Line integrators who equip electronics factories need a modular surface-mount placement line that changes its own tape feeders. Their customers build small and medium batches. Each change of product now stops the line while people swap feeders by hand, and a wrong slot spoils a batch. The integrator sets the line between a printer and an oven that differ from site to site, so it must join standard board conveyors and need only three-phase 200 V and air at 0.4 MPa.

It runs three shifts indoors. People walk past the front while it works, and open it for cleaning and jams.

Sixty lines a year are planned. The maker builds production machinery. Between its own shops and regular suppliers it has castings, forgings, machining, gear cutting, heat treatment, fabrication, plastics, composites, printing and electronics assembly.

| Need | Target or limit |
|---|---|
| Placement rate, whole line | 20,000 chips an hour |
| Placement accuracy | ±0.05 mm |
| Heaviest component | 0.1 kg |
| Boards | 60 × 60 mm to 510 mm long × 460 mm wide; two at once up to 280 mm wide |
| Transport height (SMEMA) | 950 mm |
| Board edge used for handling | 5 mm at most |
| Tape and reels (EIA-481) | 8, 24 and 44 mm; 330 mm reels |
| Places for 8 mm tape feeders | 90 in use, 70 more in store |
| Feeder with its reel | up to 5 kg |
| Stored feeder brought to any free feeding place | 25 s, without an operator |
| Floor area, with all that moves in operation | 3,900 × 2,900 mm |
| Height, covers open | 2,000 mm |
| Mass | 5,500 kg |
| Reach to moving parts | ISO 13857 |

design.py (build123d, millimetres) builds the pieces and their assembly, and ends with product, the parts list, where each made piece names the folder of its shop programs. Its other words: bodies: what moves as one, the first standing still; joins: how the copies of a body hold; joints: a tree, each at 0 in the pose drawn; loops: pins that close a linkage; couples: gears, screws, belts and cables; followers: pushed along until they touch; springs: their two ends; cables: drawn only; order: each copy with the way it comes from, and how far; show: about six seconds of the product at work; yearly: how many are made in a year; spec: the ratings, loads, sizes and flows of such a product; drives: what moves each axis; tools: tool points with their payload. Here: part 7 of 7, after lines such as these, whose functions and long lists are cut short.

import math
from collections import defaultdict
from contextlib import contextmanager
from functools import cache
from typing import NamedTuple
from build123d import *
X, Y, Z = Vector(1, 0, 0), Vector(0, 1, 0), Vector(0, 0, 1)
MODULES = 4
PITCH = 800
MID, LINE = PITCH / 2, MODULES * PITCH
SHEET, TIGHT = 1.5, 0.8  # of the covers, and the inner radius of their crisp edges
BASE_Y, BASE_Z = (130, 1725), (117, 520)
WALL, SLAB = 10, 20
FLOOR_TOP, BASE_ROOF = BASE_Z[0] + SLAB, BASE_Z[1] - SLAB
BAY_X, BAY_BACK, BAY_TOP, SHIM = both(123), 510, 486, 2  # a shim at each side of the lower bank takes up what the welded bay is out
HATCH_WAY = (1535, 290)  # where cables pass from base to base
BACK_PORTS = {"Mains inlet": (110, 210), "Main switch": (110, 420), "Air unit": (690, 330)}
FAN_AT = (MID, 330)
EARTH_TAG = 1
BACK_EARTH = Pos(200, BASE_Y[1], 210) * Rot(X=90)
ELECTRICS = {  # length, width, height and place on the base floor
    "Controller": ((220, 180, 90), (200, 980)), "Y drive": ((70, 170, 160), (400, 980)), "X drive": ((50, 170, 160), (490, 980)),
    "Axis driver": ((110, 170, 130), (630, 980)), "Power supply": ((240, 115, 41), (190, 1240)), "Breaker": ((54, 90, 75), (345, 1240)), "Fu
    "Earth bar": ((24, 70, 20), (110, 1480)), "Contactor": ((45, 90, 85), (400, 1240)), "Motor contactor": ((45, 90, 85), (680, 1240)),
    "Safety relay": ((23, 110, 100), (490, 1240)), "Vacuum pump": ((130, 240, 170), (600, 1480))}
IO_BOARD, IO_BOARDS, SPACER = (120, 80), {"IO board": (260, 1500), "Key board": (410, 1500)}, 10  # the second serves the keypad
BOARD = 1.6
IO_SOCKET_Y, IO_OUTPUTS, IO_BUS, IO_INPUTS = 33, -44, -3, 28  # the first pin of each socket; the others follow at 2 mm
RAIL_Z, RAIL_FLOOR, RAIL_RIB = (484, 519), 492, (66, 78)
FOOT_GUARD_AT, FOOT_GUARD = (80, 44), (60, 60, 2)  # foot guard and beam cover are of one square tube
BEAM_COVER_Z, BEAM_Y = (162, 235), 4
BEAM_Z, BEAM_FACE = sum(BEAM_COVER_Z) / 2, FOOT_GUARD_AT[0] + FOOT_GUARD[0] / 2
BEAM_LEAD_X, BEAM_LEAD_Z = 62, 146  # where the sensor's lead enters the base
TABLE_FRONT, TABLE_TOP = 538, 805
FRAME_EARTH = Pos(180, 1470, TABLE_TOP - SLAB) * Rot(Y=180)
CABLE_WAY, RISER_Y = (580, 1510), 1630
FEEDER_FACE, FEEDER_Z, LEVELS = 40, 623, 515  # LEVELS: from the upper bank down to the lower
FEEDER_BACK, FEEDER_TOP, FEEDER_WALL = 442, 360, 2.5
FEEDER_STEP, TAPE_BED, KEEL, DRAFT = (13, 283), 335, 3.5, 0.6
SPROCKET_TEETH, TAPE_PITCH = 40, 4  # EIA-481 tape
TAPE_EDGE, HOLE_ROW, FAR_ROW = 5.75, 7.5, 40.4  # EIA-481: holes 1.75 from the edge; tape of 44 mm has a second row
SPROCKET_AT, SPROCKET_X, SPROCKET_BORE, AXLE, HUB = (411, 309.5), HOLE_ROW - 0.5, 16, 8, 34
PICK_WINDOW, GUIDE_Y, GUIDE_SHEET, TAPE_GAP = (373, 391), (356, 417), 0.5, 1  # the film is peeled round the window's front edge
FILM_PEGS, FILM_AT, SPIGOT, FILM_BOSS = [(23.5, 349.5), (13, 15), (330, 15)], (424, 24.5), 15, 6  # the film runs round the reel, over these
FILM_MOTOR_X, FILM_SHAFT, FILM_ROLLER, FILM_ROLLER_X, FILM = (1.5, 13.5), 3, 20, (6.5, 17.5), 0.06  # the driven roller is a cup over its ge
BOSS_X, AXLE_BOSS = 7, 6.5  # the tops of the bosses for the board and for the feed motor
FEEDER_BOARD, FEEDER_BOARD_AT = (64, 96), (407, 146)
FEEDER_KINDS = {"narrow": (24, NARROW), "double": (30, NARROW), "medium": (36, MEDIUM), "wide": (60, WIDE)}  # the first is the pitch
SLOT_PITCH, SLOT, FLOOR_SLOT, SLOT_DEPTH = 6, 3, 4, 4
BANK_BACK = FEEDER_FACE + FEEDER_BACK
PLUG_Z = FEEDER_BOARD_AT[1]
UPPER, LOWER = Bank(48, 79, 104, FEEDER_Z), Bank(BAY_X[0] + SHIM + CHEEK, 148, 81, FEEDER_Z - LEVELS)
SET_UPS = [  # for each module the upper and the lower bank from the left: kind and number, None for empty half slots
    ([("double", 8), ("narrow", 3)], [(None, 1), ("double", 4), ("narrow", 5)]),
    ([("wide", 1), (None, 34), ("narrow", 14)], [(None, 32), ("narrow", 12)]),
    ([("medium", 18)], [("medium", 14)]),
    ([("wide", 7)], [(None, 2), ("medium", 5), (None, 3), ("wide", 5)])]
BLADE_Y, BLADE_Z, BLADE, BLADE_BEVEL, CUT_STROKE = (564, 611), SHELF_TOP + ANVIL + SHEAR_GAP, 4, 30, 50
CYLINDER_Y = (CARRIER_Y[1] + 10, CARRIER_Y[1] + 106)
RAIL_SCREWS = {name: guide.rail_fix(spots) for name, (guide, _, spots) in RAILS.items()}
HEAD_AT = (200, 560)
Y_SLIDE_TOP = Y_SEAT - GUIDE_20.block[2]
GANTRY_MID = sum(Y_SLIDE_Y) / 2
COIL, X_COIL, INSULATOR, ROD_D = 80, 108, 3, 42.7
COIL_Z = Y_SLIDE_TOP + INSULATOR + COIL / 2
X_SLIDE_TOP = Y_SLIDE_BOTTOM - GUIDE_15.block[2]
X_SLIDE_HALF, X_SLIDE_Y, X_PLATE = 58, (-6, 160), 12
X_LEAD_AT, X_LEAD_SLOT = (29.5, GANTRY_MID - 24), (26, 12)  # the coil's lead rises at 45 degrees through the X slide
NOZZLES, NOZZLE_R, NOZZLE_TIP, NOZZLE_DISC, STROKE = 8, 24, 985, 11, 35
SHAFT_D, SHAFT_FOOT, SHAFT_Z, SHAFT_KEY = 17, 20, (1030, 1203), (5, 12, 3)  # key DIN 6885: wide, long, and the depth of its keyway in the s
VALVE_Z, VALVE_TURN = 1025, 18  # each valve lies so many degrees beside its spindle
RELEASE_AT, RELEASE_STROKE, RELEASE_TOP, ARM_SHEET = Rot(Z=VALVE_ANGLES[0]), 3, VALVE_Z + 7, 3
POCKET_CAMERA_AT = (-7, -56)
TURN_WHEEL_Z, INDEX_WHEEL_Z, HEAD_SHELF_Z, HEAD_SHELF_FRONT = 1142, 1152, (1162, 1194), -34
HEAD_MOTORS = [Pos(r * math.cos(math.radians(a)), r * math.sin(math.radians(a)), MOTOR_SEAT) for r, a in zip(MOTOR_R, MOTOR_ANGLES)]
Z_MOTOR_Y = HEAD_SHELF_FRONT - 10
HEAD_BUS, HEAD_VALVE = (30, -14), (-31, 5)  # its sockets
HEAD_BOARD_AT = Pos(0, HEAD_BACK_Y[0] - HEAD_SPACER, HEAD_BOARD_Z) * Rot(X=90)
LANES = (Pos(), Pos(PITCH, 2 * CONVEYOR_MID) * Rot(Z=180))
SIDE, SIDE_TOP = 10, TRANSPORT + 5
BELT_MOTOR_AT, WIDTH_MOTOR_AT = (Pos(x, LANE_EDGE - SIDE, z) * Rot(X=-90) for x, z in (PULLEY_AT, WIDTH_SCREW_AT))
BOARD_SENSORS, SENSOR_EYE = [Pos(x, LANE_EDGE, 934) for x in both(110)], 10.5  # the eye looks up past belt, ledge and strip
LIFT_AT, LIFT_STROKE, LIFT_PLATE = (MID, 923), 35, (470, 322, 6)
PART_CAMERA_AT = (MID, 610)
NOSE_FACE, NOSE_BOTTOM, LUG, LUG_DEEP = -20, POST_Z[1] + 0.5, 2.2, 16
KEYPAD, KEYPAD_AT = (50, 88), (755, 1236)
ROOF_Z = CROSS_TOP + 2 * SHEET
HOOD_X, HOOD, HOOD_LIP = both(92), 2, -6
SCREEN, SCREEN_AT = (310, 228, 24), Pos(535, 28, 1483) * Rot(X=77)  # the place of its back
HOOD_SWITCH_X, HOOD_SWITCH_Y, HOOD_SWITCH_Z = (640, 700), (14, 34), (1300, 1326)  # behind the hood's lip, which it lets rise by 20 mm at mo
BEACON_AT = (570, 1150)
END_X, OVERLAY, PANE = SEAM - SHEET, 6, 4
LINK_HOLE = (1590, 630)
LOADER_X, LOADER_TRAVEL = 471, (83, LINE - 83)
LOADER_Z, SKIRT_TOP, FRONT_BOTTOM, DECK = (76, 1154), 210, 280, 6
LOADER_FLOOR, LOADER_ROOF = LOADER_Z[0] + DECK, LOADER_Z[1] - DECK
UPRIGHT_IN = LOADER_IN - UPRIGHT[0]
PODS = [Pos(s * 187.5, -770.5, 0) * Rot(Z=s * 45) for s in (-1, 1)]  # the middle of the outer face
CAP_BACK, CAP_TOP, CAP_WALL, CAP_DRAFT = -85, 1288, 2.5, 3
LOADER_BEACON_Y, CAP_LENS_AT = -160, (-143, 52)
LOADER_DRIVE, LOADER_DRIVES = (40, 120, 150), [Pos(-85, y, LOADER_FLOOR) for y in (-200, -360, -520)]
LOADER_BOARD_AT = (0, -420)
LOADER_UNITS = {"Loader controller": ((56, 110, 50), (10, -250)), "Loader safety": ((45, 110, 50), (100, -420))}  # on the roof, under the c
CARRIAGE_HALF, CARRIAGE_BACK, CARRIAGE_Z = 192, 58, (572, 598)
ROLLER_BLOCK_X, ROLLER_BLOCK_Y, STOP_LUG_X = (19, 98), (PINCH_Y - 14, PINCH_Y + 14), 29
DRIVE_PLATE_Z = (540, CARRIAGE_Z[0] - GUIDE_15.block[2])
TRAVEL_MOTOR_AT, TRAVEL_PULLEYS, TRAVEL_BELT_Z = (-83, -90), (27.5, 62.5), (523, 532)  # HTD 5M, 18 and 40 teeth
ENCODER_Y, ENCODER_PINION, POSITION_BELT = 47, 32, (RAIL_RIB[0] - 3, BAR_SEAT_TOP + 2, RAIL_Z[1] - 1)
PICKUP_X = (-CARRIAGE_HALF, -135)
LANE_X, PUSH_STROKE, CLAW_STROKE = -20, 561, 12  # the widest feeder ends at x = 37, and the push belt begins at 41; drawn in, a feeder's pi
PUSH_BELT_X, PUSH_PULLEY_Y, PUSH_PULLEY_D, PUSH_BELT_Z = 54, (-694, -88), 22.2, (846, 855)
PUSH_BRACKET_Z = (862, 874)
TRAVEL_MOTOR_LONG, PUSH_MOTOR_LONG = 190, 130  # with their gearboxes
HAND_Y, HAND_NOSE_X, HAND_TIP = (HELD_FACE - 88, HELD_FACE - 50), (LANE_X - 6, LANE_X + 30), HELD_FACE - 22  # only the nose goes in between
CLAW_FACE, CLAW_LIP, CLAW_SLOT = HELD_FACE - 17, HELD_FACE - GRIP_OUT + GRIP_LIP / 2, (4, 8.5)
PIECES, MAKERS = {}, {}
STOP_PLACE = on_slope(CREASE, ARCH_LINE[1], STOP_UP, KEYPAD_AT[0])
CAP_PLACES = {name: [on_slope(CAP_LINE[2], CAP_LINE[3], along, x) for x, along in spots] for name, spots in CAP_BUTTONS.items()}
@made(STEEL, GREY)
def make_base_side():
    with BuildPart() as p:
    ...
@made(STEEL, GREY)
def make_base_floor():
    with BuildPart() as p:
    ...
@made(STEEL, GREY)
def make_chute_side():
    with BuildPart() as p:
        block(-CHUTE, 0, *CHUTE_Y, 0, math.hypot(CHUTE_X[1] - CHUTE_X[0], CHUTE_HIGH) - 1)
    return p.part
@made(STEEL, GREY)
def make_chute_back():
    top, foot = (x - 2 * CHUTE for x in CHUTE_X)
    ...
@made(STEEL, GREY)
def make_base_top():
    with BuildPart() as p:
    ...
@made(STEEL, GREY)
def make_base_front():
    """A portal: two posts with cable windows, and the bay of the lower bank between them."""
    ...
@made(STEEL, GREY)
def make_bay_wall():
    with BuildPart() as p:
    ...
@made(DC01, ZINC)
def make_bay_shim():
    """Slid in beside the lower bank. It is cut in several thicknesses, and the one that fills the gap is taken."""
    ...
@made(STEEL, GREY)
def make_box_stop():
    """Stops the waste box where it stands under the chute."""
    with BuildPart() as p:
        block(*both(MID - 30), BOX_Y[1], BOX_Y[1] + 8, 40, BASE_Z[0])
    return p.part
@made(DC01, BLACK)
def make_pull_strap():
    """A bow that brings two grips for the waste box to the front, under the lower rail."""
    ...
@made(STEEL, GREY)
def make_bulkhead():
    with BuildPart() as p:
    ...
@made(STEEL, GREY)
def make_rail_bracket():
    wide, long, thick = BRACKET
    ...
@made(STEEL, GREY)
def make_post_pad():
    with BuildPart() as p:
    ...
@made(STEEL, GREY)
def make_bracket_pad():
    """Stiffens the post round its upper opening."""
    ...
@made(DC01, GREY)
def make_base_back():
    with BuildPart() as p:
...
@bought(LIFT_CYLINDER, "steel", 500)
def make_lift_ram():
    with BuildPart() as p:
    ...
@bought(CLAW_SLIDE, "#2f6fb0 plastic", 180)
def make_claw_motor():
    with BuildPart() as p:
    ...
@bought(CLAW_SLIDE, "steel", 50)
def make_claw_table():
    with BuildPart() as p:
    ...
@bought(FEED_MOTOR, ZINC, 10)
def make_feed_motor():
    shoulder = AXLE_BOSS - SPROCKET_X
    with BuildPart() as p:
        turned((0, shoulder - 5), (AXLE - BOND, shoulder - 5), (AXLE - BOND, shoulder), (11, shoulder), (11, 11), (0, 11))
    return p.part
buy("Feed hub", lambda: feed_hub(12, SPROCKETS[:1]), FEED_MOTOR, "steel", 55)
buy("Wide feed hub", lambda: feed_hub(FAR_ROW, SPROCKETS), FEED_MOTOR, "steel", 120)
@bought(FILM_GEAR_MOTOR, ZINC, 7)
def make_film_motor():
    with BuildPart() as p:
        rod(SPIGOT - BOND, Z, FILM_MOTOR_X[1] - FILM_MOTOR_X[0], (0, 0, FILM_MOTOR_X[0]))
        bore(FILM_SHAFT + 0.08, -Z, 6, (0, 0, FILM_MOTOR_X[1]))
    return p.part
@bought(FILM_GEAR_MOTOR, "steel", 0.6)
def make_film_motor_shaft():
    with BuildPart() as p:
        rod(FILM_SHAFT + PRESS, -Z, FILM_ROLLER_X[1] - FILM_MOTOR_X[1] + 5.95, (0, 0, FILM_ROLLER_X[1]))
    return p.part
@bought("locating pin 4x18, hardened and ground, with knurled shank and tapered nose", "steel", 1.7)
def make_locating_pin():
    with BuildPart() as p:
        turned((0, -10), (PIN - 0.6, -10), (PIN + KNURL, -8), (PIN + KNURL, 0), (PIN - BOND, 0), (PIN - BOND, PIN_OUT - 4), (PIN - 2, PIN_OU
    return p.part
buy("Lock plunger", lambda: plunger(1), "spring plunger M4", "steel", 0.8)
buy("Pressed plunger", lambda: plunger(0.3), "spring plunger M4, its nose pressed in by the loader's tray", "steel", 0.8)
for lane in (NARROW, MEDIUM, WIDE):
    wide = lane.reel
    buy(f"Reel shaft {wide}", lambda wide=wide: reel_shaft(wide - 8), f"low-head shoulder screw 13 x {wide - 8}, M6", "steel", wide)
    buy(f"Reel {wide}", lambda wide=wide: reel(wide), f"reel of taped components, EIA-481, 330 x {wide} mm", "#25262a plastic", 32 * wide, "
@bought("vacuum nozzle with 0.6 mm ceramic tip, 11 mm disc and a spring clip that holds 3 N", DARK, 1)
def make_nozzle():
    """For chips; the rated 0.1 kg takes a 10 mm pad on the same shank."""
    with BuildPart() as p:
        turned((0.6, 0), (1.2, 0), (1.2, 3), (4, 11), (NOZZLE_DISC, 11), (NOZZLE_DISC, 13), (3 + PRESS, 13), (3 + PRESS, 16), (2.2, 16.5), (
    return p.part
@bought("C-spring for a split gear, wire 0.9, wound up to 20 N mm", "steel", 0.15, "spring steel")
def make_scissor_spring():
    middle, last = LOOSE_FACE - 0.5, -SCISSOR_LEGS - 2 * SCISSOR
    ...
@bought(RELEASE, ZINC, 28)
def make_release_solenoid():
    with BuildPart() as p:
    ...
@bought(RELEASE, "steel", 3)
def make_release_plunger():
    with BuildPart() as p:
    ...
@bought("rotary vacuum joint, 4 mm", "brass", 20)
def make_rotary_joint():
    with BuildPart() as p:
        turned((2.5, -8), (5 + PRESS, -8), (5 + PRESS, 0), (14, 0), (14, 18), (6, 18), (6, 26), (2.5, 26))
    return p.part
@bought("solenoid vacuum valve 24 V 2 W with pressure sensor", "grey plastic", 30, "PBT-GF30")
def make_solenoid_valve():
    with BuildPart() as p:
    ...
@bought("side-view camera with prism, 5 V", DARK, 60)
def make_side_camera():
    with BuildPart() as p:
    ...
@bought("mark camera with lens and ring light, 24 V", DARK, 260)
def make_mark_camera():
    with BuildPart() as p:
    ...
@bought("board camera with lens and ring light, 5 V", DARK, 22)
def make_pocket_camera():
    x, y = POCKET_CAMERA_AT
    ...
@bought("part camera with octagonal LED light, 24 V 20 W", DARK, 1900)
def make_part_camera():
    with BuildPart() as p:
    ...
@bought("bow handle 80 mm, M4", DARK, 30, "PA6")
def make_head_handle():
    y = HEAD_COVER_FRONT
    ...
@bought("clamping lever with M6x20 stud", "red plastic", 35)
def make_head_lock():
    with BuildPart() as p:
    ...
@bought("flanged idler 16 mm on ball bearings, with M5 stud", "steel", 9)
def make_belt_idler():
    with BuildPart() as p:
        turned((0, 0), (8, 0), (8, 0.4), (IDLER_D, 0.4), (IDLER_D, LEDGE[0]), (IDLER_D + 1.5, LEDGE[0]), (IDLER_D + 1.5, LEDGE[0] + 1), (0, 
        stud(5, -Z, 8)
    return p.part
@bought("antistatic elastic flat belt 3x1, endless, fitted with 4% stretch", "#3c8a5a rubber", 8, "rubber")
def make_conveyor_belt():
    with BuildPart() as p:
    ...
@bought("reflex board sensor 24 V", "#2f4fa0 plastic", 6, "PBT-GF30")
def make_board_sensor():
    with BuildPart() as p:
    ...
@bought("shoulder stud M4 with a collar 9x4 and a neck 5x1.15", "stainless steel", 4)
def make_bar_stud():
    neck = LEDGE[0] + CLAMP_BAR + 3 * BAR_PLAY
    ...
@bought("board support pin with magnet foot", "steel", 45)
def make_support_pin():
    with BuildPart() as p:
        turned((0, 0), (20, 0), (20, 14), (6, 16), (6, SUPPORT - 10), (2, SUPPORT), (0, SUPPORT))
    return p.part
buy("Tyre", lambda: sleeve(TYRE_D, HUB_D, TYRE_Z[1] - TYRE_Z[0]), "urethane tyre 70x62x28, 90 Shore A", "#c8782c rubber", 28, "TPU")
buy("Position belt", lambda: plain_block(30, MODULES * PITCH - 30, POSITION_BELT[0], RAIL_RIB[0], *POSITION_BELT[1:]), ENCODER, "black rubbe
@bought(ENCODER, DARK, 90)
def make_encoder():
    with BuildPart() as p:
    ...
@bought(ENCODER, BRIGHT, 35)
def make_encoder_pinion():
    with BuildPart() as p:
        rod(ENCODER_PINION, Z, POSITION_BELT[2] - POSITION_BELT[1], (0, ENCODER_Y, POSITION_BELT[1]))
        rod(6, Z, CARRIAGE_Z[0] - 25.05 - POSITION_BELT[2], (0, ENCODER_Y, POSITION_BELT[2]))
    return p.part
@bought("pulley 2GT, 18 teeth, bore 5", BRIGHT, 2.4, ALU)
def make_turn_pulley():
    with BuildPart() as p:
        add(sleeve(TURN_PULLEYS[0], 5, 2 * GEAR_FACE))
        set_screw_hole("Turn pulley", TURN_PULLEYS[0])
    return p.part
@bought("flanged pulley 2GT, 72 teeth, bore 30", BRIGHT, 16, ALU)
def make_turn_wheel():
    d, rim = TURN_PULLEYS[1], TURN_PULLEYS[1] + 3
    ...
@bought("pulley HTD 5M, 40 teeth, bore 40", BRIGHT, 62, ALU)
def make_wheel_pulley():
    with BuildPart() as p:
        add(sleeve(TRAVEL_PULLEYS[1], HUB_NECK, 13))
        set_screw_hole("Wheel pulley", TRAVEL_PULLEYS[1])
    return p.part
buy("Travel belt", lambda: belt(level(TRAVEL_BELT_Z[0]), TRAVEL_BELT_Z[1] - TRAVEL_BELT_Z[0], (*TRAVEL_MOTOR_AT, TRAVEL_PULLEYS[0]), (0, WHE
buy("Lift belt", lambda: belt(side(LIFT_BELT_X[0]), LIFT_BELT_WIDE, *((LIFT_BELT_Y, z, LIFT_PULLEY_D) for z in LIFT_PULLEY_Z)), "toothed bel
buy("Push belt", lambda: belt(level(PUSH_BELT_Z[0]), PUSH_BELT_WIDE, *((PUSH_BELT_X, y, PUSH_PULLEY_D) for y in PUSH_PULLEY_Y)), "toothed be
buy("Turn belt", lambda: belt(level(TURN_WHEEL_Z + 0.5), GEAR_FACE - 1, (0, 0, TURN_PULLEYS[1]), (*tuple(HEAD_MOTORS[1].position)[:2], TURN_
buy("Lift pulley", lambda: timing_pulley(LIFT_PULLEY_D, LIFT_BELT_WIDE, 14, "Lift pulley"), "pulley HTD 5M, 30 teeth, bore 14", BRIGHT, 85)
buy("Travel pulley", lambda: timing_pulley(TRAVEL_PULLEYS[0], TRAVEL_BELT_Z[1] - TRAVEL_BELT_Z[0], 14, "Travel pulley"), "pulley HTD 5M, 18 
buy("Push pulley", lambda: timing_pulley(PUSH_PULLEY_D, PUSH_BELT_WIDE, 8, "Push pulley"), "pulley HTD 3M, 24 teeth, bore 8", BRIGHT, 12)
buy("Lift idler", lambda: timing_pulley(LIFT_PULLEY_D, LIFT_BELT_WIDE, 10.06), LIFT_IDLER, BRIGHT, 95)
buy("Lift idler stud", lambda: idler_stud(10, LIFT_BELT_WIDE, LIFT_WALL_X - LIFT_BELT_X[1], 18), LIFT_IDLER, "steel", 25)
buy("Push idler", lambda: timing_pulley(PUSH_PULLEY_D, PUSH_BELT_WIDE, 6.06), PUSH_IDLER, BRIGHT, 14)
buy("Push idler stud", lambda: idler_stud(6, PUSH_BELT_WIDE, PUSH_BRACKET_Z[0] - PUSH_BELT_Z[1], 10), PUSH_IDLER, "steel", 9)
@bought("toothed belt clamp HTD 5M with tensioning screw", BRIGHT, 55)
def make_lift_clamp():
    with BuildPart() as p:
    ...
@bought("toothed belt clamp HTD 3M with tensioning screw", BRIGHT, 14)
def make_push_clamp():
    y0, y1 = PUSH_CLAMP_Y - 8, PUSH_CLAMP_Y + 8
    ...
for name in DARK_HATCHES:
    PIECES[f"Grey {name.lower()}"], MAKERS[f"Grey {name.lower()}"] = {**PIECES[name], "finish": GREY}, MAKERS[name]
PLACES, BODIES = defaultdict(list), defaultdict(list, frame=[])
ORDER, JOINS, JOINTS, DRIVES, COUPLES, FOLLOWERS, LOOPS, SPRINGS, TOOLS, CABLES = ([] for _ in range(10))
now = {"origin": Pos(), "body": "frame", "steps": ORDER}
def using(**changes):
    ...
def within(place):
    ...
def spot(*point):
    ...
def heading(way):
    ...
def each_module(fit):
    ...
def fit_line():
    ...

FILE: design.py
def placed(piece):
    shape = MAKERS[piece]()
    return [place * shape for place in PLACES[piece]]


# ================================================================ Cables and hoses
POWER, SIGNAL, EARTH, HOSE, BLACK_CABLE = "#d8701c rubber", "grey rubber", "#7ab030 rubber", "#3c78c8 plastic", "black rubber"


def cable(d, finish, *way):
    """A cable along corners. A body's name says what carries the corners after it; from one body to the next it hangs free."""
    runs, through = [[now["body"]]], []
    for item in way:
        if isinstance(item, str):
            runs.append([item])
        else:
            runs[-1].append(Vector(item))
    for body, *corners in runs:
        legs = [b - a for a, b in zip(corners, corners[1:])]
        for k, (start, leg) in enumerate(zip(corners, legs)):
            along, bend = leg.normalized(), min(4 * d, leg.length / 2 - 0.1)
            for reach in (bend * (k > 0), leg.length - bend * (k < len(legs) - 1)):
                through.append([body, spot(start + along * reach), heading(along)])
    CABLES.append({"d": d, "finish": finish, "through": through})


def terminal(name, shift=0):
    if name in IO_BOARDS:
        return Vector(*IO_BOARDS[name], FLOOR_TOP + SPACER + BOARD) + Vector(shift, IO_SOCKET_Y)
    (_, long, high), (x, y) = ELECTRICS[name]
    return Vector(x + shift, y + long / 2 - 13, FLOOR_TOP + high)


def rising(name, shift, z):
    """The start of a cable at a unit in the base: its terminal, and the corner at height z above it."""
    start = terminal(name, shift)
    return start, Vector(start.X, start.Y, z)


def wire_base():
    inlet, switch, air = (Vector(x, BASE_Y[1] + SHEET - 37, z) for x, z in BACK_PORTS.values())
    cable(10, POWER, inlet, inlet - Y * 80, switch - Y * 80 - Z * 5, switch - Z * 5)
    cable(10, POWER, switch + Z * 5, switch + Z * 5 - Y * 70, *rising("Breaker", -18, 425)[::-1])
    back, frame = ((place * Pos(20, 0, EARTH_TAG)).position for place in (BACK_EARTH, FRAME_EARTH))
    for shift, way in ((-6, [(104, 1640, inlet.Z), inlet]), (0, [(back.X, 1660, back.Z), back]), (6, [(frame.X, frame.Y, 300), frame])):
        cable(4, EARTH, *rising("Earth bar", shift, inlet.Z), *way)
    links = [(8, POWER, "Breaker", 18, "Contactor", -12), (8, POWER, "Breaker", -6, "Power supply", -80), (8, POWER, "Breaker", 6, "Vacuum pump", -40),
             (10, POWER, "Power supply", 80, "Fuse block", -42), (8, POWER, "Contactor", 0, "Y drive", -20), (8, POWER, "Contactor", 12, "X drive", -14),
             (6, POWER, "Fuse block", -30, "Controller", -80), (5, POWER, "Fuse block", -18, "Safety relay", -7), (5, POWER, "Fuse block", -6, "IO board", IO_BUS),
             (5, POWER, "Fuse block", 6, "Key board", IO_BUS), (10, POWER, "Fuse block", 30, "Motor contactor", -16), (8, POWER, "Motor contactor", -8, "Axis driver", -45),
             (4, SIGNAL, "Safety relay", -5, "Contactor", 6), (4, SIGNAL, "Safety relay", -3, "Motor contactor", -2), (4, SIGNAL, "Safety relay", -1, "Y drive", 0),
             (4, SIGNAL, "Safety relay", 1, "X drive", 0), (4, SIGNAL, "Safety relay", 3, "Axis driver", -28), (4, SIGNAL, "Safety relay", -8, "Controller", -65),
             (5, SIGNAL, "Controller", -50, "Y drive", -8), (5, SIGNAL, "Controller", -30, "X drive", -5), (5, SIGNAL, "Controller", -10, "Axis driver", -35),
             (5, SIGNAL, "Controller", 10, "IO board", IO_BUS + 6), (5, SIGNAL, "Controller", 20, "Key board", IO_BUS + 6)]
    for k, (d, finish, start, start_shift, end, end_shift) in enumerate(links):
        cable(d, finish, *rising(start, start_shift, 345 + 6 * k), *rising(end, end_shift, 345 + 6 * k)[::-1])
    cable(4, SIGNAL, *rising("IO board", IO_OUTPUTS + 2, FAN_AT[1]), (FAN_AT[0], 1660, FAN_AT[1]), (FAN_AT[0], BASE_Y[1] - 25, FAN_AT[1]))
    guard, z = FOOT_GUARD_AT[0], BEAM_LEAD_Z
    to_beam = [(BEAM_LEAD_X, 600, 280), (BEAM_LEAD_X, 480, 240), (BEAM_LEAD_X, 300, z), (BEAM_LEAD_X, 116, z), (guard, 84, z), (guard, 50, z), (guard - 14, 23, z), (guard - 18, 23, BEAM_Z - 8),
               (guard - 18, BEAM_Y, BEAM_Z), (BEAM_FACE - 34, BEAM_Y, BEAM_Z)]
    cable(4, BLACK_CABLE, *rising("IO board", IO_INPUTS, 290), (70, 1150, 290), *to_beam)
    cable(4, BLACK_CABLE, *rising("IO board", IO_INPUTS + 4, 335), (735, 1300, 335), *((PITCH - x, y, z) for x, y, z in to_beam))
    lower, upper = (Vector(MID, BANK_BACK + 9, bank.z + PLUG_Z) for bank in (LOWER, UPPER))
    for d, finish, source, shifts, up in ((5, POWER, "Motor contactor", (4, 10), -1.6), (3, SIGNAL, "Controller", (80, 60), 2.6)):  # supply and bus share the hole in each bank's wall
        low, high = lower + Z * up, upper + Z * up
        start = rising(source, shifts[0], 280 + up)
        cable(d, finish, *start, (start[1].X, 1150, 280 + up), (55, 1150, 280 + up), (55, BAY_BACK - 8, low.Z), (MID, BAY_BACK - 8, low.Z), low)
        cable(d, finish, *rising(source, shifts[1], 560 + up), (MID, 800 + up, 560 + up), (MID, 800 + up, high.Z), high)
    deck = BASE_Z[1] + 4.5
    cable(8, BLACK_CABLE, *rising("Breaker", 12, 470), (MID, 1100, 470), (MID, 1100, deck), (MID, RAIL_RIB[1] + 2, deck))
    for x, z in ((MID - 8, 613), (MID + 8, 625)):  # to both sides of the cutter's piston
        cable(6, HOSE, air, air - Y * 60, (air.X, 1630, z), (air.X, 780, z), (x, 780, z), (x, CYLINDER_Y[1], z))
    cable(4, SIGNAL, *rising("IO board", IO_OUTPUTS + 6, 440), (air.X, 1640, 440), air + Z * 6 - Y * 40, air + Z * 6)
    cable(4, POWER, *rising("Motor contactor", 16, 425), (air.X + 6, 1640, 425), air + X * 6 - Y * 40, air + X * 6)


def wire_links(n):
    """Joins the safety controllers and the controllers of neighbours, and takes the SMEMA signals to the line's ends."""
    y, z = HATCH_WAY
    for k, (source, shift) in enumerate((("Safety relay", 7), ("Controller", 90)) if n < MODULES else ()):
        start, end = rising(source, shift, z + 40), [point + X * PITCH for point in rising(source, shift - 3, z + 40)]
        cable(5, SIGNAL, *start, (700, y + 10 * k, z + 40), (750, y + 10 * k, z), (PITCH + 50, y + 10 * k, z), (PITCH + 100, y + 10 * k, z + 40), *end[::-1])
    for x in [END_X] * (n == 1) + [PITCH - END_X] * (n == MODULES):
        cable(6, SIGNAL, *rising("Controller", 100, LINK_HOLE[1]), (MID, *LINK_HOLE), (x, *LINK_HOLE))


def wire_table(n):
    front, rear = Vector(640, 610, 0), Vector(400, 1560, 0)  # where cables rise through the table
    for origin, window, way, sign in ((LANES[0], front, Vector(640, 1000, 0), 1), (LANES[1], rear, Vector(500, 1400, 0), -1)):
        ends = [(5, "Axis driver", BELT_MOTOR_AT * Pos(Z=-66), 880), (5, "Axis driver", WIDTH_MOTOR_AT * Pos(Z=-44), 848)]
        ends += [(3, "IO board", place * Pos(0, -SIDE, 8), 942) for place in BOARD_SENSORS]
        for k, (d, source, place, z) in enumerate(ends):
            end, up = (origin * place).position, window + X * 10 * k
            route = [(up.X, 535, z), (end.X, 535, z)] if sign > 0 and end.X < MID and z < 935 else []
            if route:
                route = [(up.X, 700, z), (end.X + 70, 700, z), (end.X + 70, 650, z), (end.X, 650, z)]
            elif sign > 0 and z > 935:
                route = [(up.X, 715, z), (end.X, 715, z)]
            else:
                route = [(end.X, up.Y, z)]
            cable(d, SIGNAL, *rising(source, 10 * k + 5 * sign + 10 if k < 2 else IO_INPUTS + 4 * k + sign, 560 + 10 * k), way + Z * (560 + 10 * k), up + Z * 740, up + Z * z, *route, end)
        lift = (origin * Pos(*LIFT_AT, TABLE_TOP - SLAB - 120)).position
        cable(5, SIGNAL, *rising("Axis driver", -20 + 5 * sign, 610), (lift.X, lift.Y, 610), lift)
    camera = Vector(*PART_CAMERA_AT, TABLE_TOP)
    cable(6, SIGNAL, *rising("Controller", 30, 730), (camera.X - 100, camera.Y, 730), (camera.X, camera.Y, 730), camera)


def wire_gantry(n):
    y_axis, x_axis, (x, y) = f"gantry y {n}", f"gantry x {n}", HEAD_AT
    middle, deck, fork = y + GANTRY_MID, Y_SLIDE_TOP + 15, Vector(-20, 18, 1275)  # at the fork the head's cable parts into its leads
    to_head = [(270, middle - 60, deck), (270, y - 62, deck), (270, y - 62, 1335), (330, y - 62, 1335), (MID, y - 62, 1335), x_axis, (x + 55, y - 30, 1305), (x + 10, y - 30, 1305)]
    flank, lead = X_SLIDE_HALF + 3, Vector(x, y) + Vector(X_LEAD_AT)  # leads are tied to the slide's flanks, and pass inside the side frames
    loops = [(10, POWER, "Y drive", 10, [(MID - 62, middle + 50, deck + 15), (MID - 62, middle + 50, COIL_Z + 25), (MID - COIL / 2, middle + 50, COIL_Z + 25)]),
             (4, SIGNAL, "Y drive", 22, [(320, middle, deck + 10), (120, middle, deck + 10), (100, middle, deck), (81, middle, deck)]),
             (8, POWER, "X drive", 6, to_head[:-1] + [(lead.X, y - 12, 1305), (lead.X, lead.Y - 19, 1305), (lead.X, lead.Y + X_PLATE / 2, X_SLIDE_TOP)]),
             (4, SIGNAL, "X drive", 15, to_head + [(x - flank, y - 30, 1305), (x - flank, y + 152, 1305), (x - flank, y + 152, 1346), (x + 12, y + 152, 1346)]),
             (8, SIGNAL, "Axis driver", 45, to_head + [(x - 20, y + fork.Y, 1305), Vector(x, y) + fork]),
             (5, SIGNAL, "Controller", 50, to_head + [(x + 30, y + 20, 1305), (x + flank - 2, y + 40, 1300), (x + flank - 2, y + 96, 1200), (x + 30, y + 96, 1170), (x + 30, y + 96, 1134)]),
             (6, HOSE, "Vacuum pump", 30, to_head + [(x - 29, y - 30, 1305), (x - 29, y - 16, 1270), (x - 29, y - 16, HEAD_SHELF_Z[1] + 38)])]
    air = Vector(BACK_PORTS["Air unit"][0] - 6, BASE_Y[1] + SHEET - 37, BACK_PORTS["Air unit"][1])
    blower = (Pos(x, y) * RELEASE_AT * Pos(72, 0, VALVE_Z)).position
    loops.append((3, HOSE, None, 0, to_head + [(x + 25, y - 30, 1305), (x + 25, y - 105, 1290), (x + 25, y - 105, 1060), (blower.X + 4, blower.Y - 14, VALVE_Z), blower]))
    for k, (d, finish, source, shift, end) in enumerate(loops):
        lane = 200 + 13 * k
        cable(d, finish, *(rising(source, shift, 450) if source else (air, air - Y * 50, (air.X, 1640, 450))), (lane, RISER_Y - 100, 450), (lane, RISER_Y, 450), (lane, RISER_Y, 1520), (lane, 1000, 1520), (lane, 930, 1520),
              y_axis, (270 + 8 * k, middle - 40, deck + 6), (270 + 8 * k, middle + 10, deck + 6), *end)
    with within(Pos(x, y)), using(body=x_axis):
        bus, valve = ((HEAD_BOARD_AT * Pos(u, v + 3, BOARD)).position for u, v in (HEAD_BUS, HEAD_VALVE))
        cable(3, SIGNAL, fork, (bus.X + 6, fork.Y, 1262), (bus.X + 6, 38, 1245), bus + Vector(6, -11, 0), bus)
        for place in HEAD_MOTORS:
            top = place.position + Z * 70
            cable(3, SIGNAL, fork, top + Z * 25, top)
        cable(3, SIGNAL, fork, (0, Z_MOTOR_Y, 1275), (0, Z_MOTOR_Y, 1250))
        cable(2, SIGNAL, valve, (-36, 36, 1250), (-36, -6, 1250), (-29, -6, 1225), (-29, -11, 1225))
        coil = (RELEASE_AT * Pos(68, 8, VALVE_Z)).position
        cable(2, SIGNAL, valve, (-36, 36, 1262), (36, 5, 1268), (36, -46, 1262), (36, -46, 1140), (44, -46, 1060), (44, coil.Y, VALVE_Z), coil)
        cable(3, SIGNAL, fork, (48, fork.Y, 1270), (48, 46, 1230), (48, 46, 1085), (14, 46, 1060))
        camera = Vector(*POCKET_CAMERA_AT, RELEASE_TOP - 9) - X * 10
        cable(3, SIGNAL, fork, (-50, fork.Y, 1270), (-50, camera.Y, 1140), (-50, camera.Y, camera.Z), camera)
        cable(4, HOSE, (-23, -16, 1225), (-12, -12, 1244), (0, 0, 1244), (0, 0, SHAFT_Z[1] + 26))


def wire_covers(n):
    (x, z), hood = CABLE_WAY, f"hood {n}"
    stop, keypad = STOP_PLACE * Pos(Z=-37), Vector(KEYPAD_AT[0], NOSE_FACE, KEYPAD_AT[1])
    switch = Vector(HOOD_SWITCH_X[0], sum(HOOD_SWITCH_Y) / 2, sum(HOOD_SWITCH_Z) / 2)
    ends = [(6, "Controller", 70, [(x - 8, 250, z - 40), hood, (HOOD_PORT * Pos(Z=-35)).position, (HOOD_PORT * Pos(Z=20)).position, (SCREEN_AT * Pos(Z=-25)).position, SCREEN_AT.position]),
            (3, "IO board", IO_OUTPUTS + 10, [(x - 4, 250, z - 40), hood, (x, 120, 1470), (x, 25, 1350), (x, HOOD_LIP + HOOD, 1339)]),
            (5, "Safety relay", 5, [(x, 250, z), (700, 200, 1420), (755, 130, 1340), stop.position]),
            (4, "Safety relay", 8, [(x + 4, 250, z), (620, 160, 1400), (615, 80, switch.Z), (615, switch.Y, switch.Z), switch]),
            (4, "Key board", IO_INPUTS + 8, [(x + 8, 250, z), (700, 200, 1400), (755, 110, keypad.Z), keypad])]
    for k, (d, source, shift, end) in enumerate(ends):
        lane = x - 8 + 4 * k
        cable(d, SIGNAL, *rising(source, shift, 470), (lane, RISER_Y - 100, 470), (lane, RISER_Y, 470), (lane, RISER_Y, z), (lane, 285, z), *end)
    cable(3, SIGNAL, *rising("IO board", IO_OUTPUTS + 14, 470), (550, RISER_Y, 470), (550, RISER_Y, 1505), (*BEACON_AT, 1505), (*BEACON_AT, ROOF_Z - 12))
    cable(3, SIGNAL, *rising("Key board", IO_OUTPUTS + 8, 470), rising("Key board", IO_INPUTS + 8, 470)[-1])  # the lamps' cores join the keypad's cable


def wire_feeder(lane):
    """Both leads pass over the ribs of the tape's channel."""
    x, (y, z), over, under = BOSS_X + BOARD, FEEDER_BOARD_AT, lane.bed + 1.5, 1 + FEEDER_WALL + 0.8
    axle_y, axle_z = SPROCKET_AT
    cable(1.5, SIGNAL, (x, y + 12, z + 38), (over, y + 12, z + 50), (over, axle_y - 16, axle_z - 50), (under, axle_y - 16, axle_z - 38), (under, axle_y - 3, axle_z - 7))
    film = Vector(under + 0.2, FILM_AT[0] - SPIGOT / 2, FILM_AT[1])
    cable(1.5, SIGNAL, (x, y + 21, z + 30), (over, y + 21, z + 18), (over, film.Y - 24, film.Z + 6), film - Y * 16, film)


def wire_loader():
    lift, push, roof = "loader lift", "loader push", LOADER_Z[1]
    tops = [(place * Pos(0, LOADER_DRIVE[1] / 2 - 13, LOADER_DRIVE[2])).position for place in LOADER_DRIVES]

    def socket(name, x, rise=25):
        """A pin of the loader's I/O board or a terminal of a unit on its roof, and the corner above it."""
        if name in LOADER_UNITS:
            (_, long, high), at = LOADER_UNITS[name]
            pin = Vector(*at, roof + high) + Vector(x, long / 2 - 13)
        else:
            pin = Vector(*LOADER_BOARD_AT, roof + SPACER + BOARD) + Vector(x, IO_SOCKET_Y)
        return pin, Vector(pin.X, pin.Y, roof + 50 + rise)
    control, safety, board = *LOADER_UNITS, "IO board"
    down = [(-70, -520, roof + 60), (-70, -520, 1010), (-125, -400, 900)]
    # Nothing crosses the mouth but the link between the pickups, which lies under the carriage, between the two levels. All else keeps left of the lift's lane.
    inner, link, enter = PICKUP_X[1], CARRIAGE_Z[0] - 18, -UPRIGHT_IN + 8
    cable(8, BLACK_CABLE, (-inner, 34, link), (-inner - 14, 34, link), (ROLLER_BLOCK_X[1] + 6, 22, link), (-ROLLER_BLOCK_X[1] - 6, 22, link), (inner + 14, 34, link), (inner, 34, link))
    cable(8, BLACK_CABLE, (inner, 48, 532), (inner + 12, 48, 532), (inner + 12, -14, 532), (enter, -40, 508), (enter, -124, 500), tops[0] - X * 10 + Z * 70, tops[0] - X * 10)
    for start, end in zip(tops, tops[1:]):
        cable(6, POWER, start - X * 15, start - X * 15 + Z * 30, end - X * 10 + Z * 30, end - X * 10)
    for k, top in enumerate(tops):
        for source, shift in ((control, -2), (safety, 3)):
            cable(4, SIGNAL, *socket(source, -15 + 5 * k), *down, (-125, -400, 330), top + X * shift + Z * 45, top + X * shift)
    cable(5, BLACK_CABLE, (inner, 42, 542), (inner + 12, 42, 542), (inner + 12, -20, 542), (enter, -46, 517), (enter, -140, 510), *down[::-1], *socket(control, 2)[::-1])
    cable(5, POWER, *socket(control, 7), *socket(safety, 0)[::-1])
    cable(5, POWER, *socket(control, 12), *socket(board, IO_BUS)[::-1])
    end = Vector(*TRAVEL_MOTOR_AT, DRIVE_PLATE_Z[1] + TRAVEL_MOTOR_LONG)
    cable(8, POWER, tops[0] + X * 10, tops[0] + X * 10 + Z * 540, "wheel press", end + Z * 35, end)
    end = (LIFT_MOTOR * Pos(Z=-175)).position
    cable(8, POWER, tops[1] + X * 10, tops[1] + X * 10 + Z * 60, (-130, end.Y, 400), (-130, end.Y, end.Z), end)
    loop = HAND_Y[0] - 12  # the lift's loop hangs before the tray and the hand
    to_lift = [(-95, loop, 300), (-95, loop, 560), (-55, loop, 560), (-55, loop, 490), lift, (20, loop, 700), (20, loop, 760), (20, -690, 760)]
    end = Vector(PUSH_BELT_X, PUSH_PULLEY_Y[0], PUSH_BRACKET_Z[1] + PUSH_MOTOR_LONG)
    cable(6, POWER, tops[2] + X * 10, tops[2] + X * 10 + Z * 50, *to_lift, (15, -700, 800), (15, -700, end.Z + 30), end + Z * 30, end)
    claw = Vector(LANE_X + 12, CLAW_FACE - 20, 935)
    cable(4, SIGNAL, *socket(control, 17), *down, (-110, -560, 300), *to_lift, (10, -700, 800), (10, -700, 972), (10, -650, 972), (68, -630, 972), (68, -270, 972), (56, -270, 945), (56, -320, 945),
          push, (46, claw.Y - 45, 960), (46, claw.Y - 20, 960), (claw.X, claw.Y - 10, 960), claw)
    cable(4, BLACK_CABLE, (0, ENCODER_Y - 18, link - 12), (0, 16, link - 12), (-24, 16, link), (inner + 16, 16, link), (inner + 16, -30, link), (enter + 6, -44, 526), (enter + 6, -50, 512), (enter + 6, -150, 505),
          *down[::-1], *socket(control, 22)[::-1])
    for k, pod in enumerate(PODS):
        plug, out = (pod * Pos(0, 104, 110)).position, (pod * Pos(0, 150, 110)).position
        cable(5, SIGNAL, plug, out, (-60, -650, LOADER_FLOOR + 4), (-125, -595, 260), (-125, -400, 330), *down[::-1], *socket(safety, 5 + 5 * k)[::-1])
    starts = [socket(safety, 15, 15)] + [socket(board, IO_INPUTS + 2 + 4 * k, -10) for k in range(3)] + [socket(board, IO_OUTPUTS + 12, -10)]
    ends = [place * Pos(Z=-37) for place in sum(CAP_PLACES.values(), [])] + [Pos(0, LOADER_BEACON_Y, CAP_TOP - 12)]
    for start, end in zip(starts, (place.position for place in ends)):
        cable(3, SIGNAL, *start, (end.X, end.Y + 30, roof + 22) if end.Y < -600 else (end.X, end.Y - 40, roof + 90), end)


def wire_line():
    for wire in (lambda n: wire_base(), wire_links, wire_table, wire_gantry, wire_covers):
        each_module(wire)
    with within(Pos(X=LOADER_X)), using(body="loader travel"):
        wire_loader()


def each(**moves):
    """The same moves in every module."""
    return {f"{name.replace('_', ' ')} {n}": value for n in range(1, MODULES + 1) for name, value in moves.items()}


def each_lane(**moves):
    return {name + lane: value for name, value in each(**moves).items() for lane in "ab"}


FIRST_LANES = [FEEDER_KINDS[upper[0][0]][1] for upper, _ in SET_UPS[:MODULES]]
PICK = {**{f"gantry x {n}": UPPER.first + HOLE_ROW + lane.aside - HEAD_AT[0] for n, lane in enumerate(FIRST_LANES, 1)},
        **each(gantry_y=FEEDER_FACE + sum(PICK_WINDOW) / 2 + NOZZLE_R - HEAD_AT[1])}
TO_TAPE, TO_BOARD = FEEDER_Z + TAPE_BED + 1 - NOZZLE_TIP, SIDE_TOP + 1 - NOZZLE_TIP
FREE_SLOT = PITCH + LOWER.first + 80 * SLOT_PITCH - LANE_X - LOADER_X  # the last slot in the lower bank of the second module
SHOW = [
    {"move": {**each_lane(belt=360), **PICK, **each(sprocket=360 / SPROCKET_TEETH, film_roller=360 * TAPE_PITCH / (math.pi * FILM_ROLLER)), "loader travel": 2000}, "seconds": 2},
    {"move": {**each_lane(board_lift=LIFT_STROKE - BOARD), **each(nozzle_z=TO_TAPE, cutter=CUT_STROKE, release=RELEASE_STROKE), "loader travel": FREE_SLOT, "loader lift": -LEVELS}, "seconds": 1.7},
    {"move": each(nozzle_z=0, cutter=0, release=0), "seconds": 0.3},
    {"move": {**each(gantry_x=350, gantry_y=730, nozzle_turn=90), "loader push": PUSH_STROKE}, "seconds": 1.2},
    {"move": {**each(nozzle_z=TO_BOARD, release=RELEASE_STROKE), "loader claw": CLAW_STROKE}, "seconds": 0.4},
    {"move": each(nozzle_z=0), "seconds": 0.2},
    {"move": each(release=0), "seconds": 0.1},
    {"move": each(head_index=360 / NOZZLES), "seconds": 0.3}]


if __name__ == "__main__":
    fit_line()
    wire_line()
    assembly = Compound(children=[
        *placed("Base floor"),  # Base floor
        *placed("Base side"),  # Base side
        *placed("Bulkhead"),  # Bulkhead
        *placed("Base front"),  # Base front
        *placed("Bay wall"),  # Bay wall
        *placed("Chute side"),  # Chute side
        *placed("Chute back"),  # Chute back
        *placed("Base top"),  # Base top
        *placed("Rail bracket"),  # Rail bracket
        *placed("Post pad"),  # Post pad
        *placed("Bracket pad"),  # Bracket pad
        *placed("Box stop"),  # Box stop
        *placed("Nut M20"),  # Nut M20
        *placed("Levelling mount"),  # Levelling mount
        *placed("Floor plate"),  # Floor plate
        *placed("Controller"),  # Controller
        *placed("Cap screw M4x10"),  # Cap screw M4x10
        *placed("Y drive"),  # Y drive
        *placed("X drive"),  # X drive
        *placed("Axis driver"),  # Axis driver
        *placed("Power supply"),  # Power supply
        *placed("Breaker"),  # Breaker
        *placed("Fuse block"),  # Fuse block
        *placed("Earth bar"),  # Earth bar
        *placed("Contactor"),  # Contactor
        *placed("Motor contactor"),  # Motor contactor
        *placed("Safety relay"),  # Safety relay
        *placed("Vacuum pump"),  # Vacuum pump
        *placed("Board spacer"),  # Board spacer
        *placed("IO board"),  # IO board
        *placed("Cap screw M3x16"),  # Cap screw M3x16
        *placed("Base back"),  # Base back
        *placed("Fan"),  # Fan
        *placed("Button screw M4x8"),  # Button screw M4x8
        *placed("Earth tag"),  # Earth tag
        *placed("Button screw M5x8"),  # Button screw M5x8
        *placed("Nut M5"),  # Nut M5
        *placed("Mains inlet"),  # Mains inlet
        *placed("Panel nut"),  # Panel nut
        *placed("Main switch"),  # Main switch
        *placed("Air unit"),  # Air unit
        *placed("Lower bank plate"),  # Lower bank plate
        *placed("Lower comb"),  # Lower comb
        *placed("Cap screw M4x20"),  # Cap screw M4x20
        *placed("Lower left cheek"),  # Lower left cheek
        *placed("Cap screw M4x12"),  # Cap screw M4x12
        *placed("Lower bank wall"),  # Lower bank wall
        *placed("Lower socket strip"),  # Lower socket strip
        *placed("Cap screw M3x6"),  # Cap screw M3x6
        *placed("Lower right cheek"),  # Lower right cheek
        *placed("Bay shim"),  # Bay shim
        *placed("Button screw M6x20"),  # Button screw M6x20
        *placed("Rail foot"),  # Rail foot
        *placed("Foot guard"),  # Foot guard
        *placed("Nut M12"),  # Nut M12
        *placed("Levelling foot"),  # Levelling foot
        *placed("Cap screw M8x16"),  # Cap screw M8x16
        *placed("Lower rail"),  # Lower rail
        *placed("Cap screw M6x16"),  # Cap screw M6x16
        *placed("Beam cover"),  # Beam cover
        *placed("Beam sensor"),  # Beam sensor
        *placed("Sensor nut"),  # Sensor nut
        *placed("Small grommet"),  # Small grommet
        *placed("Lead bush"),  # Lead bush
        *placed("Tube plug"),  # Tube plug
        *placed("Waste box"),  # Waste box
        *placed("Pull strap"),  # Pull strap
        *placed("Button screw M5x12"),  # Button screw M5x12
        *placed("Left rail end"),  # Left rail end
        *placed("Main rail"),  # Main rail
        *placed("Right rail end"),  # Right rail end
        *placed("Rail beam"),  # Rail beam
        *placed("Cap screw M8x20"),  # Cap screw M8x20
        *placed("Cap screw M5x14"),  # Cap screw M5x14
        *placed("Button screw M4x12"),  # Button screw M4x12
        *placed("Position belt"),  # Position belt
        *placed("Power track"),  # Power track
        *placed("Cap screw M4x25"),  # Cap screw M4x25
        *placed("Shelf"),  # Shelf
        *placed("Side frame"),  # Side frame
        *placed("Table"),  # Table
        *placed("Frame foot"),  # Frame foot
        *placed("Post"),  # Post
        *placed("Post strip"),  # Post strip
        *placed("Left pillar"),  # Left pillar
        *placed("Right pillar"),  # Right pillar
        *placed("Y beam"),  # Y beam
        *placed("Cross beam"),  # Cross beam
        *placed("Cap screw M10x35"),  # Cap screw M10x35
        *placed("Cable bush"),  # Cable bush
        *placed("Anvil"),  # Anvil
        *placed("Cap screw M5x20"),  # Cap screw M5x20
        *placed("Cutter cylinder"),  # Cutter cylinder
        *placed("Cutter ram"),  # Cutter ram
        *placed("Blade carrier"),  # Blade carrier
        *placed("Cap screw M5x25"),  # Cap screw M5x25
        *placed("Blade"),  # Blade
        *placed("Cap screw M5x12"),  # Cap screw M5x12
        *placed("Blade guide"),  # Blade guide
        *placed("Cap screw M5x30"),  # Cap screw M5x30
        *placed("Cap screw M6x45"),  # Cap screw M6x45
        *placed("Lift cylinder"),  # Lift cylinder
        *placed("Lift ram"),  # Lift ram
        *placed("Cap screw M6x20"),  # Cap screw M6x20
        *placed("Lift plate"),  # Lift plate
        *placed("Support pin"),  # Support pin
        *placed("X rail"),  # X rail
        *placed("Block 15"),  # Block 15
        *placed("Cap screw M4x16"),  # Cap screw M4x16
        *placed("Fixed side"),  # Fixed side
        *placed("Shaft bush"),  # Shaft bush
        *placed("Screw bush"),  # Screw bush
        *placed("Belt motor"),  # Belt motor
        *placed("Belt motor shaft"),  # Belt motor shaft
        *placed("Cap screw M3x10"),  # Cap screw M3x10
        *placed("Board sensor"),  # Board sensor
        *placed("Inner ring 6802"),  # Inner ring 6802
        *placed("Outer ring 6802"),  # Outer ring 6802
        *placed("Belt pulley"),  # Belt pulley
        *placed("Belt idler"),  # Belt idler
        *placed("Bar stud"),  # Bar stud
        *placed("Clamp bar"),  # Clamp bar
        *placed("Belt ledge"),  # Belt ledge
        *placed("Button screw M3x10"),  # Button screw M3x10
        *placed("Conveyor belt"),  # Conveyor belt
        *placed("Clamp strip"),  # Clamp strip
        *placed("Button screw M3x8"),  # Button screw M3x8
        *placed("Moving side"),  # Moving side
        *placed("Side foot"),  # Side foot
        *placed("Width nut"),  # Width nut
        *placed("Hex shaft"),  # Hex shaft
        *placed("Width motor"),  # Width motor
        *placed("Width screw"),  # Width screw
        *placed("Part camera"),  # Part camera
        *placed("Cap screw M6x30"),  # Cap screw M6x30
        *placed("Stocker stand"),  # Stocker stand
        *placed("Nozzle stocker"),  # Nozzle stocker
        *placed("Stocker lid"),  # Stocker lid
        *placed("Button screw M3x20"),  # Button screw M3x20
        *placed("Upper bank plate"),  # Upper bank plate
        *placed("Upper comb"),  # Upper comb
        *placed("Upper left cheek"),  # Upper left cheek
        *placed("Upper bank wall"),  # Upper bank wall
        *placed("Upper socket strip"),  # Upper socket strip
        *placed("Upper right cheek"),  # Upper right cheek
        *placed("Tape slide"),  # Tape slide
        *placed("Button screw M4x10"),  # Button screw M4x10
        *placed("Tape hood"),  # Tape hood
        *placed("Cap screw M6x25"),  # Cap screw M6x25
        *placed("Y scale"),  # Y scale
        *placed("Y bumper"),  # Y bumper
        *placed("Y rail"),  # Y rail
        *placed("Block 20"),  # Block 20
        *placed("Y slide"),  # Y slide
        *placed("Y reader"),  # Y reader
        *placed("Cap screw M3x20"),  # Cap screw M3x20
        *placed("X scale"),  # X scale
        *placed("X stop"),  # X stop
        *placed("X bumper"),  # X bumper
        *placed("Cap screw M6x50"),  # Cap screw M6x50
        *placed("Magnet track"),  # Magnet track
        *placed("X coil"),  # X coil
        *placed("Head seat"),  # Head seat
        *placed("Head dowel"),  # Head dowel
        *placed("Seat rib"),  # Seat rib
        *placed("Cap screw M5x16"),  # Cap screw M5x16
        *placed("X slide"),  # X slide
        *placed("X reader"),  # X reader
        *placed("Cap screw M5x35"),  # Cap screw M5x35
        *placed("Insulator"),  # Insulator
        *placed("Magnet rod"),  # Magnet rod
        *placed("Y coil"),  # Y coil
        *placed("Rod holder"),  # Rod holder
        *placed("Cooler"),  # Cooler
        *placed("Chain bracket"),  # Chain bracket
        *placed("Cap screw M6x40"),  # Cap screw M6x40
        *placed("Mark camera"),  # Mark camera
        *placed("Head shelf"),  # Head shelf
        *placed("Inner ring 6903"),  # Inner ring 6903
        *placed("Outer ring 6903"),  # Outer ring 6903
        *placed("Shelf spacer"),  # Shelf spacer
        *placed("Head motor"),  # Head motor
        *placed("Head motor shaft"),  # Head motor shaft
        *placed("Scissor pinion"),  # Scissor pinion
        *placed("Scissor spring"),  # Scissor spring
        *placed("Motor pinion"),  # Motor pinion
        *placed("Set screw M3x3"),  # Set screw M3x3
        *placed("Turn pulley"),  # Turn pulley
        *placed("Drum"),  # Drum
        *placed("Guide bush"),  # Guide bush
        *placed("Lid dowel"),  # Lid dowel
        *placed("Rotor shaft"),  # Rotor shaft
        *placed("Valve spring"),  # Valve spring
        *placed("Valve spool"),  # Valve spool
        *placed("Valve bush"),  # Valve bush
        *placed("Drum lid"),  # Drum lid
        *placed("Cap screw M3x12"),  # Cap screw M3x12
        *placed("Spindle spring"),  # Spindle spring
        *placed("Spindle pinion"),  # Spindle pinion
        *placed("Spindle"),  # Spindle
        *placed("Thrust washer"),  # Thrust washer
        *placed("Nozzle holder"),  # Nozzle holder
        *placed("Nozzle"),  # Nozzle
        *placed("Sun gear"),  # Sun gear
        *placed("Turn wheel"),  # Turn wheel
        *placed("Inner ring 6803"),  # Inner ring 6803
        *placed("Outer ring 6803"),  # Outer ring 6803
        *placed("Sun spacer"),  # Sun spacer
        *placed("Turn belt"),  # Turn belt
        *placed("Shaft key"),  # Shaft key
        *placed("Index wheel"),  # Index wheel
        *placed("Shaft nut"),  # Shaft nut
        *placed("Rotary joint"),  # Rotary joint
        *placed("Solenoid valve"),  # Solenoid valve
        *placed("Z motor"),  # Z motor
        *placed("Z rod"),  # Z rod
        *placed("Z finger"),  # Z finger
        *placed("Cap screw M3x25"),  # Cap screw M3x25
        *placed("Release arm"),  # Release arm
        *placed("Release solenoid"),  # Release solenoid
        *placed("Release plunger"),  # Release plunger
        *placed("Pocket camera"),  # Pocket camera
        *placed("Button screw M3x6"),  # Button screw M3x6
        *placed("Cap screw M3x8"),  # Cap screw M3x8
        *placed("Head back"),  # Head back
        *placed("Head spacer"),  # Head spacer
        *placed("Head board"),  # Head board
        *placed("Side camera"),  # Side camera

        *placed("Head cover"),  # Head cover
        *placed("Head handle"),  # Head handle
        *placed("Head lock"),  # Head lock
        *placed("Apron"),  # Apron
        *placed("Apron plate"),  # Apron plate
        *placed("Guard baffle"),  # Guard baffle
        *placed("Guard block"),  # Guard block
        *placed("Switch arm"),  # Switch arm
        *placed("Hood switch"),  # Hood switch
        *placed("Left arch"),  # Left arch
        *placed("Right arch"),  # Right arch
        *placed("Keypad"),  # Keypad
        *placed("Stop button"),  # Stop button
        *placed("Guard"),  # Guard
        *placed("Rear cover"),  # Rear cover
        *placed("Top edge"),  # Top edge
        *placed("Roof"),  # Roof
        *placed("Beacon"),  # Beacon
        *placed("Screen wedge"),  # Screen wedge
        *placed("Screen"),  # Screen
        *placed("Display"),  # Display
        *placed("Hood"),  # Hood
        *placed("Grommet"),  # Grommet
        *placed("Tapping screw 3.5x13"),  # Tapping screw 3.5x13
        *placed("Hood handle"),  # Hood handle
        *placed("Light bar"),  # Light bar
        *placed("Hood trim"),  # Hood trim
        *placed("Switch magnet"),  # Switch magnet
        *placed("Hood bar"),  # Hood bar
        *placed("Hinge base"),  # Hinge base
        *placed("Hinge leaf"),  # Hinge leaf
        *placed("Feed motor"),  # Feed motor
        *placed("Feed hub"),  # Feed hub
        *placed("Sprocket"),  # Sprocket
        *placed("Button screw M3x5"),  # Button screw M3x5
        *placed("Feeder case"),  # Feeder case
        *placed("Locating pin"),  # Locating pin
        *placed("Narrow tape guide"),  # Narrow tape guide
        *placed("Film motor"),  # Film motor
        *placed("Film motor shaft"),  # Film motor shaft
        *placed("Film roller"),  # Film roller
        *placed("Pinch roller"),  # Pinch roller
        *placed("Film spring"),  # Film spring
        *placed("Feeder board"),  # Feeder board
        *placed("Lock plunger"),  # Lock plunger
        *placed("Reel 14"),  # Reel 14
        *placed("Reel shaft 14"),  # Reel shaft 14
        *placed("Double front"),  # Double front
        *placed("Double lamp panel"),  # Double lamp panel
        *placed("Broad grip"),  # Broad grip
        *placed("Wide grip"),  # Wide grip
        *placed("Narrow front"),  # Narrow front
        *placed("Narrow lamp panel"),  # Narrow lamp panel
        *placed("Narrow grip"),  # Narrow grip
        *placed("Wide feed hub"),  # Wide feed hub
        *placed("Wide feeder case"),  # Wide feeder case
        *placed("Wide tape guide"),  # Wide tape guide
        *placed("Reel 50"),  # Reel 50
        *placed("Reel shaft 50"),  # Reel shaft 50
        *placed("Wide front"),  # Wide front
        *placed("Wide lamp panel"),  # Wide lamp panel
        *placed("Bright feeder case"),  # Bright feeder case
        *placed("Medium tape guide"),  # Medium tape guide
        *placed("Reel 28"),  # Reel 28
        *placed("Reel shaft 28"),  # Reel shaft 28
        *placed("Medium front"),  # Medium front
        *placed("Medium lamp panel"),  # Medium lamp panel
        *placed("Loader floor"),  # Loader floor
        *placed("Rear upright"),  # Rear upright
        *placed("Front upright"),  # Front upright
        *placed("Lift wall"),  # Lift wall
        *placed("Knee"),  # Knee
        *placed("Loader roof"),  # Loader roof
        *placed("Lift bracket"),  # Lift bracket
        *placed("Cap bar"),  # Cap bar
        *placed("Roller"),  # Roller
        *placed("Nut M10"),  # Nut M10
        *placed("Loader drive"),  # Loader drive
        *placed("Loader controller"),  # Loader controller
        *placed("Loader safety"),  # Loader safety
        *placed("Lift rail"),  # Lift rail
        *placed("Lift idler stud"),  # Lift idler stud
        *placed("Lift idler"),  # Lift idler
        *placed("Lift motor"),  # Lift motor
        *placed("Lift motor shaft"),  # Lift motor shaft
        *placed("Lift pulley"),  # Lift pulley
        *placed("Set screw M6x12"),  # Set screw M6x12
        *placed("Transfer plate"),  # Transfer plate
        *placed("Lift clamp"),  # Lift clamp
        *placed("Tray"),  # Tray
        *placed("Push rail"),  # Push rail
        *placed("Motor bracket"),  # Motor bracket
        *placed("Push motor"),  # Push motor
        *placed("Push motor shaft"),  # Push motor shaft
        *placed("Button screw M4x20"),  # Button screw M4x20
        *placed("Push pulley"),  # Push pulley
        *placed("Set screw M4x5"),  # Set screw M4x5
        *placed("Idler bracket"),  # Idler bracket
        *placed("Push idler stud"),  # Push idler stud
        *placed("Push idler"),  # Push idler
        *placed("Push arm"),  # Push arm
        *placed("Hand block"),  # Hand block
        *placed("Push clamp"),  # Push clamp
        *placed("Claw motor"),  # Claw motor
        *placed("Claw table"),  # Claw table
        *placed("Claw"),  # Claw
        *placed("Cap screw M4x8"),  # Cap screw M4x8
        *placed("Lift belt"),  # Lift belt
        *placed("Push belt"),  # Push belt
        *placed("Pressed plunger"),  # Pressed plunger
        *placed("Carriage"),  # Carriage
        *placed("Carriage end"),  # Carriage end
        *placed("Carriage cover"),  # Carriage cover
        *placed("Roller block"),  # Roller block
        *placed("Power pickup"),  # Power pickup
        *placed("Keeper"),  # Keeper
        *placed("Encoder"),  # Encoder
        *placed("Encoder pinion"),  # Encoder pinion
        *placed("Spring seat"),  # Spring seat
        *placed("Wheel rail"),  # Wheel rail
        *placed("Drive plate"),  # Drive plate
        *placed("Travel motor"),  # Travel motor
        *placed("Travel motor shaft"),  # Travel motor shaft
        *placed("Travel pulley"),  # Travel pulley
        *placed("Hub collar"),  # Hub collar
        *placed("Wheel hub"),  # Wheel hub
        *placed("Tyre"),  # Tyre
        *placed("Wheel pulley"),  # Wheel pulley
        *placed("Set screw M5x8"),  # Set screw M5x8
        *placed("Inner ring 6000"),  # Inner ring 6000
        *placed("Outer ring 6000"),  # Outer ring 6000
        *placed("Hub sleeve"),  # Hub sleeve
        *placed("Cap screw M10x70"),  # Cap screw M10x70
        *placed("Travel belt"),  # Travel belt
        *placed("Wheel spring"),  # Wheel spring
        *placed("Cap screw M10x45"),  # Cap screw M10x45
        *placed("Left loader panel"),  # Left loader panel
        *placed("Side pane"),  # Side pane
        *placed("Slit pane"),  # Slit pane
        *placed("Loader skirt"),  # Loader skirt
        *placed("Edge guard"),  # Edge guard
        *placed("Right loader panel"),  # Right loader panel
        *placed("Toe plate"),  # Toe plate
        *placed("Scanner"),  # Scanner
        *placed("Scanner pod"),  # Scanner pod
        *placed("Right scanner pod"),  # Right scanner pod
        *placed("Tapping screw 3.5x16"),  # Tapping screw 3.5x16
        *placed("Loader front"),  # Loader front
        *placed("Front pane"),  # Front pane
        *placed("Loader cap"),  # Loader cap
        *placed("High guard"),  # High guard
        *placed("Black button"),  # Black button
        *placed("Low guard"),  # Low guard
        *placed("Push button"),  # Push button
        *placed("Cap lens"),  # Cap lens
        *placed("End stop"),  # End stop
        *placed("Service cover"),  # Service cover
        *placed("Post cover"),  # Post cover
        *placed("Side cover"),  # Side cover
        *placed("Cable cover"),  # Cable cover
        *placed("Top strip"),  # Top strip
        *placed("End panel"),  # End panel
        *placed("End overlay"),  # End overlay
        *placed("Button screw M4x16"),  # Button screw M4x16
        *placed("End pane"),  # End pane
        *placed("Left pocket"),  # Left pocket
        *placed("End band"),  # End band
        *placed("Cable duct"),  # Cable duct
        *placed("Link box"),  # Link box
        *placed("Grey service cover"),  # Grey service cover
        *placed("Grey post cover"),  # Grey post cover
        *placed("Right pocket"),  # Right pocket
    ])

product = {
    "name": "Modular SMD placement line with feeder loader", "yearly": 60,

    "pieces": {name: words for name, words in PIECES.items() if name in PLACES},
    "bodies": dict(BODIES), "joins": JOINS, "joints": JOINTS, "loops": LOOPS, "couples": COUPLES, "followers": FOLLOWERS, "springs": SPRINGS,
    "drives": DRIVES, "tools": TOOLS,
    # Supply rails of each module
    #   200 V three-phase, 20 A: mains inlet > main switch > breaker > contactor > Y drive, X drive; breaker > power supply, vacuum pump, power track
    #   Earth: mains inlet > earth bar on the base floor > tags on the base back and under the table; motors and drives by a core of their cables
    #   24 V for control, 10 A: power supply > fuse block > controller, safety relay, both IO boards
    #   24 V for motion, 30 A: fuse block > motor contactor > axis driver, the socket strips of both banks (10 A each), the air unit's dump valve
    #   48 V, 12 A, and 24 V, 3 A, in the loader: power track > two pickups in parallel, without contact > three loader drives; loader controller > loader safety, loader IO board
    # Loads, each with its driver or input, and its cable
    #   Y coil (18 A peak) and Y reader: Y drive; 10 and 4 mm, up the riser and through the gantry's loop
    #   X coil (9 A peak) and X reader: X drive; 8 and 4 mm, the same way, and on through the head's loop
    #   Index, turn and Z motors with their encoders (4 A peak), side and pocket cameras, head board: axis driver > 8 mm head cable > 3 mm leads; solenoid valve and release solenoid: head board, 2 mm
    #   Belt motors, width motors (2 A) and board lifts with their encoders: axis driver; 5 mm, through the table
    #   Mark camera, part camera, screen, SMEMA link boxes, the next module's controller: controller; 5 and 6 mm
    #   Four board sensors and the light beam (5 of 7 inputs); fan, cutter valve, light bar, three beacon colours (6 outputs): first IO board; 3 and 4 mm
    #   Five keys and their lamps: second IO board; 4 mm
    #   The feeders' RS-485 bus: controller > one 3 mm cable to each socket strip
    #   Feed motor and film motor of each feeder: socket strip > feeder board > 1.5 mm leads
    #   Travel and lift motors with brakes and encoders, push motor (30 A peak at most): one loader drive each, with its brake output; 8 and 6 mm
    #   Claw motor (bridge), rail encoder (5 V input) and the drives' bus: loader controller; 4 mm. Three push buttons with their lamps, and the beacon: loader IO board; 3 mm
    # Stops
    #   Stop button and hood switch: two channels each to the safety relay, which takes the torque off Y drive, X drive and axis driver, drops both contactors,
    #   and so cuts the feeders and lets the air out of the cutter; it tells the controller
    #   The four safety relays are linked by 5 mm cables, and by safe radio to the loader: any stop button stops the whole line
    #   The power track stays on through a stop, so that the loader safety goes on answering; on the radio's word it takes the torque off the loader's drives
    #   The loader's stop button and scanners: two channels each to the loader safety, which takes the torque off its three drives, so that their brakes close
    #   Every axis that is positioned has an absolute encoder or scale, and none needs a reference run
    "cables": CABLES,
    "order": ORDER, "show": SHOW,
    "spec": {"grams": 4400000}}  # estimate: four modules with bases at about 1,000 kg, the loader and the feeders
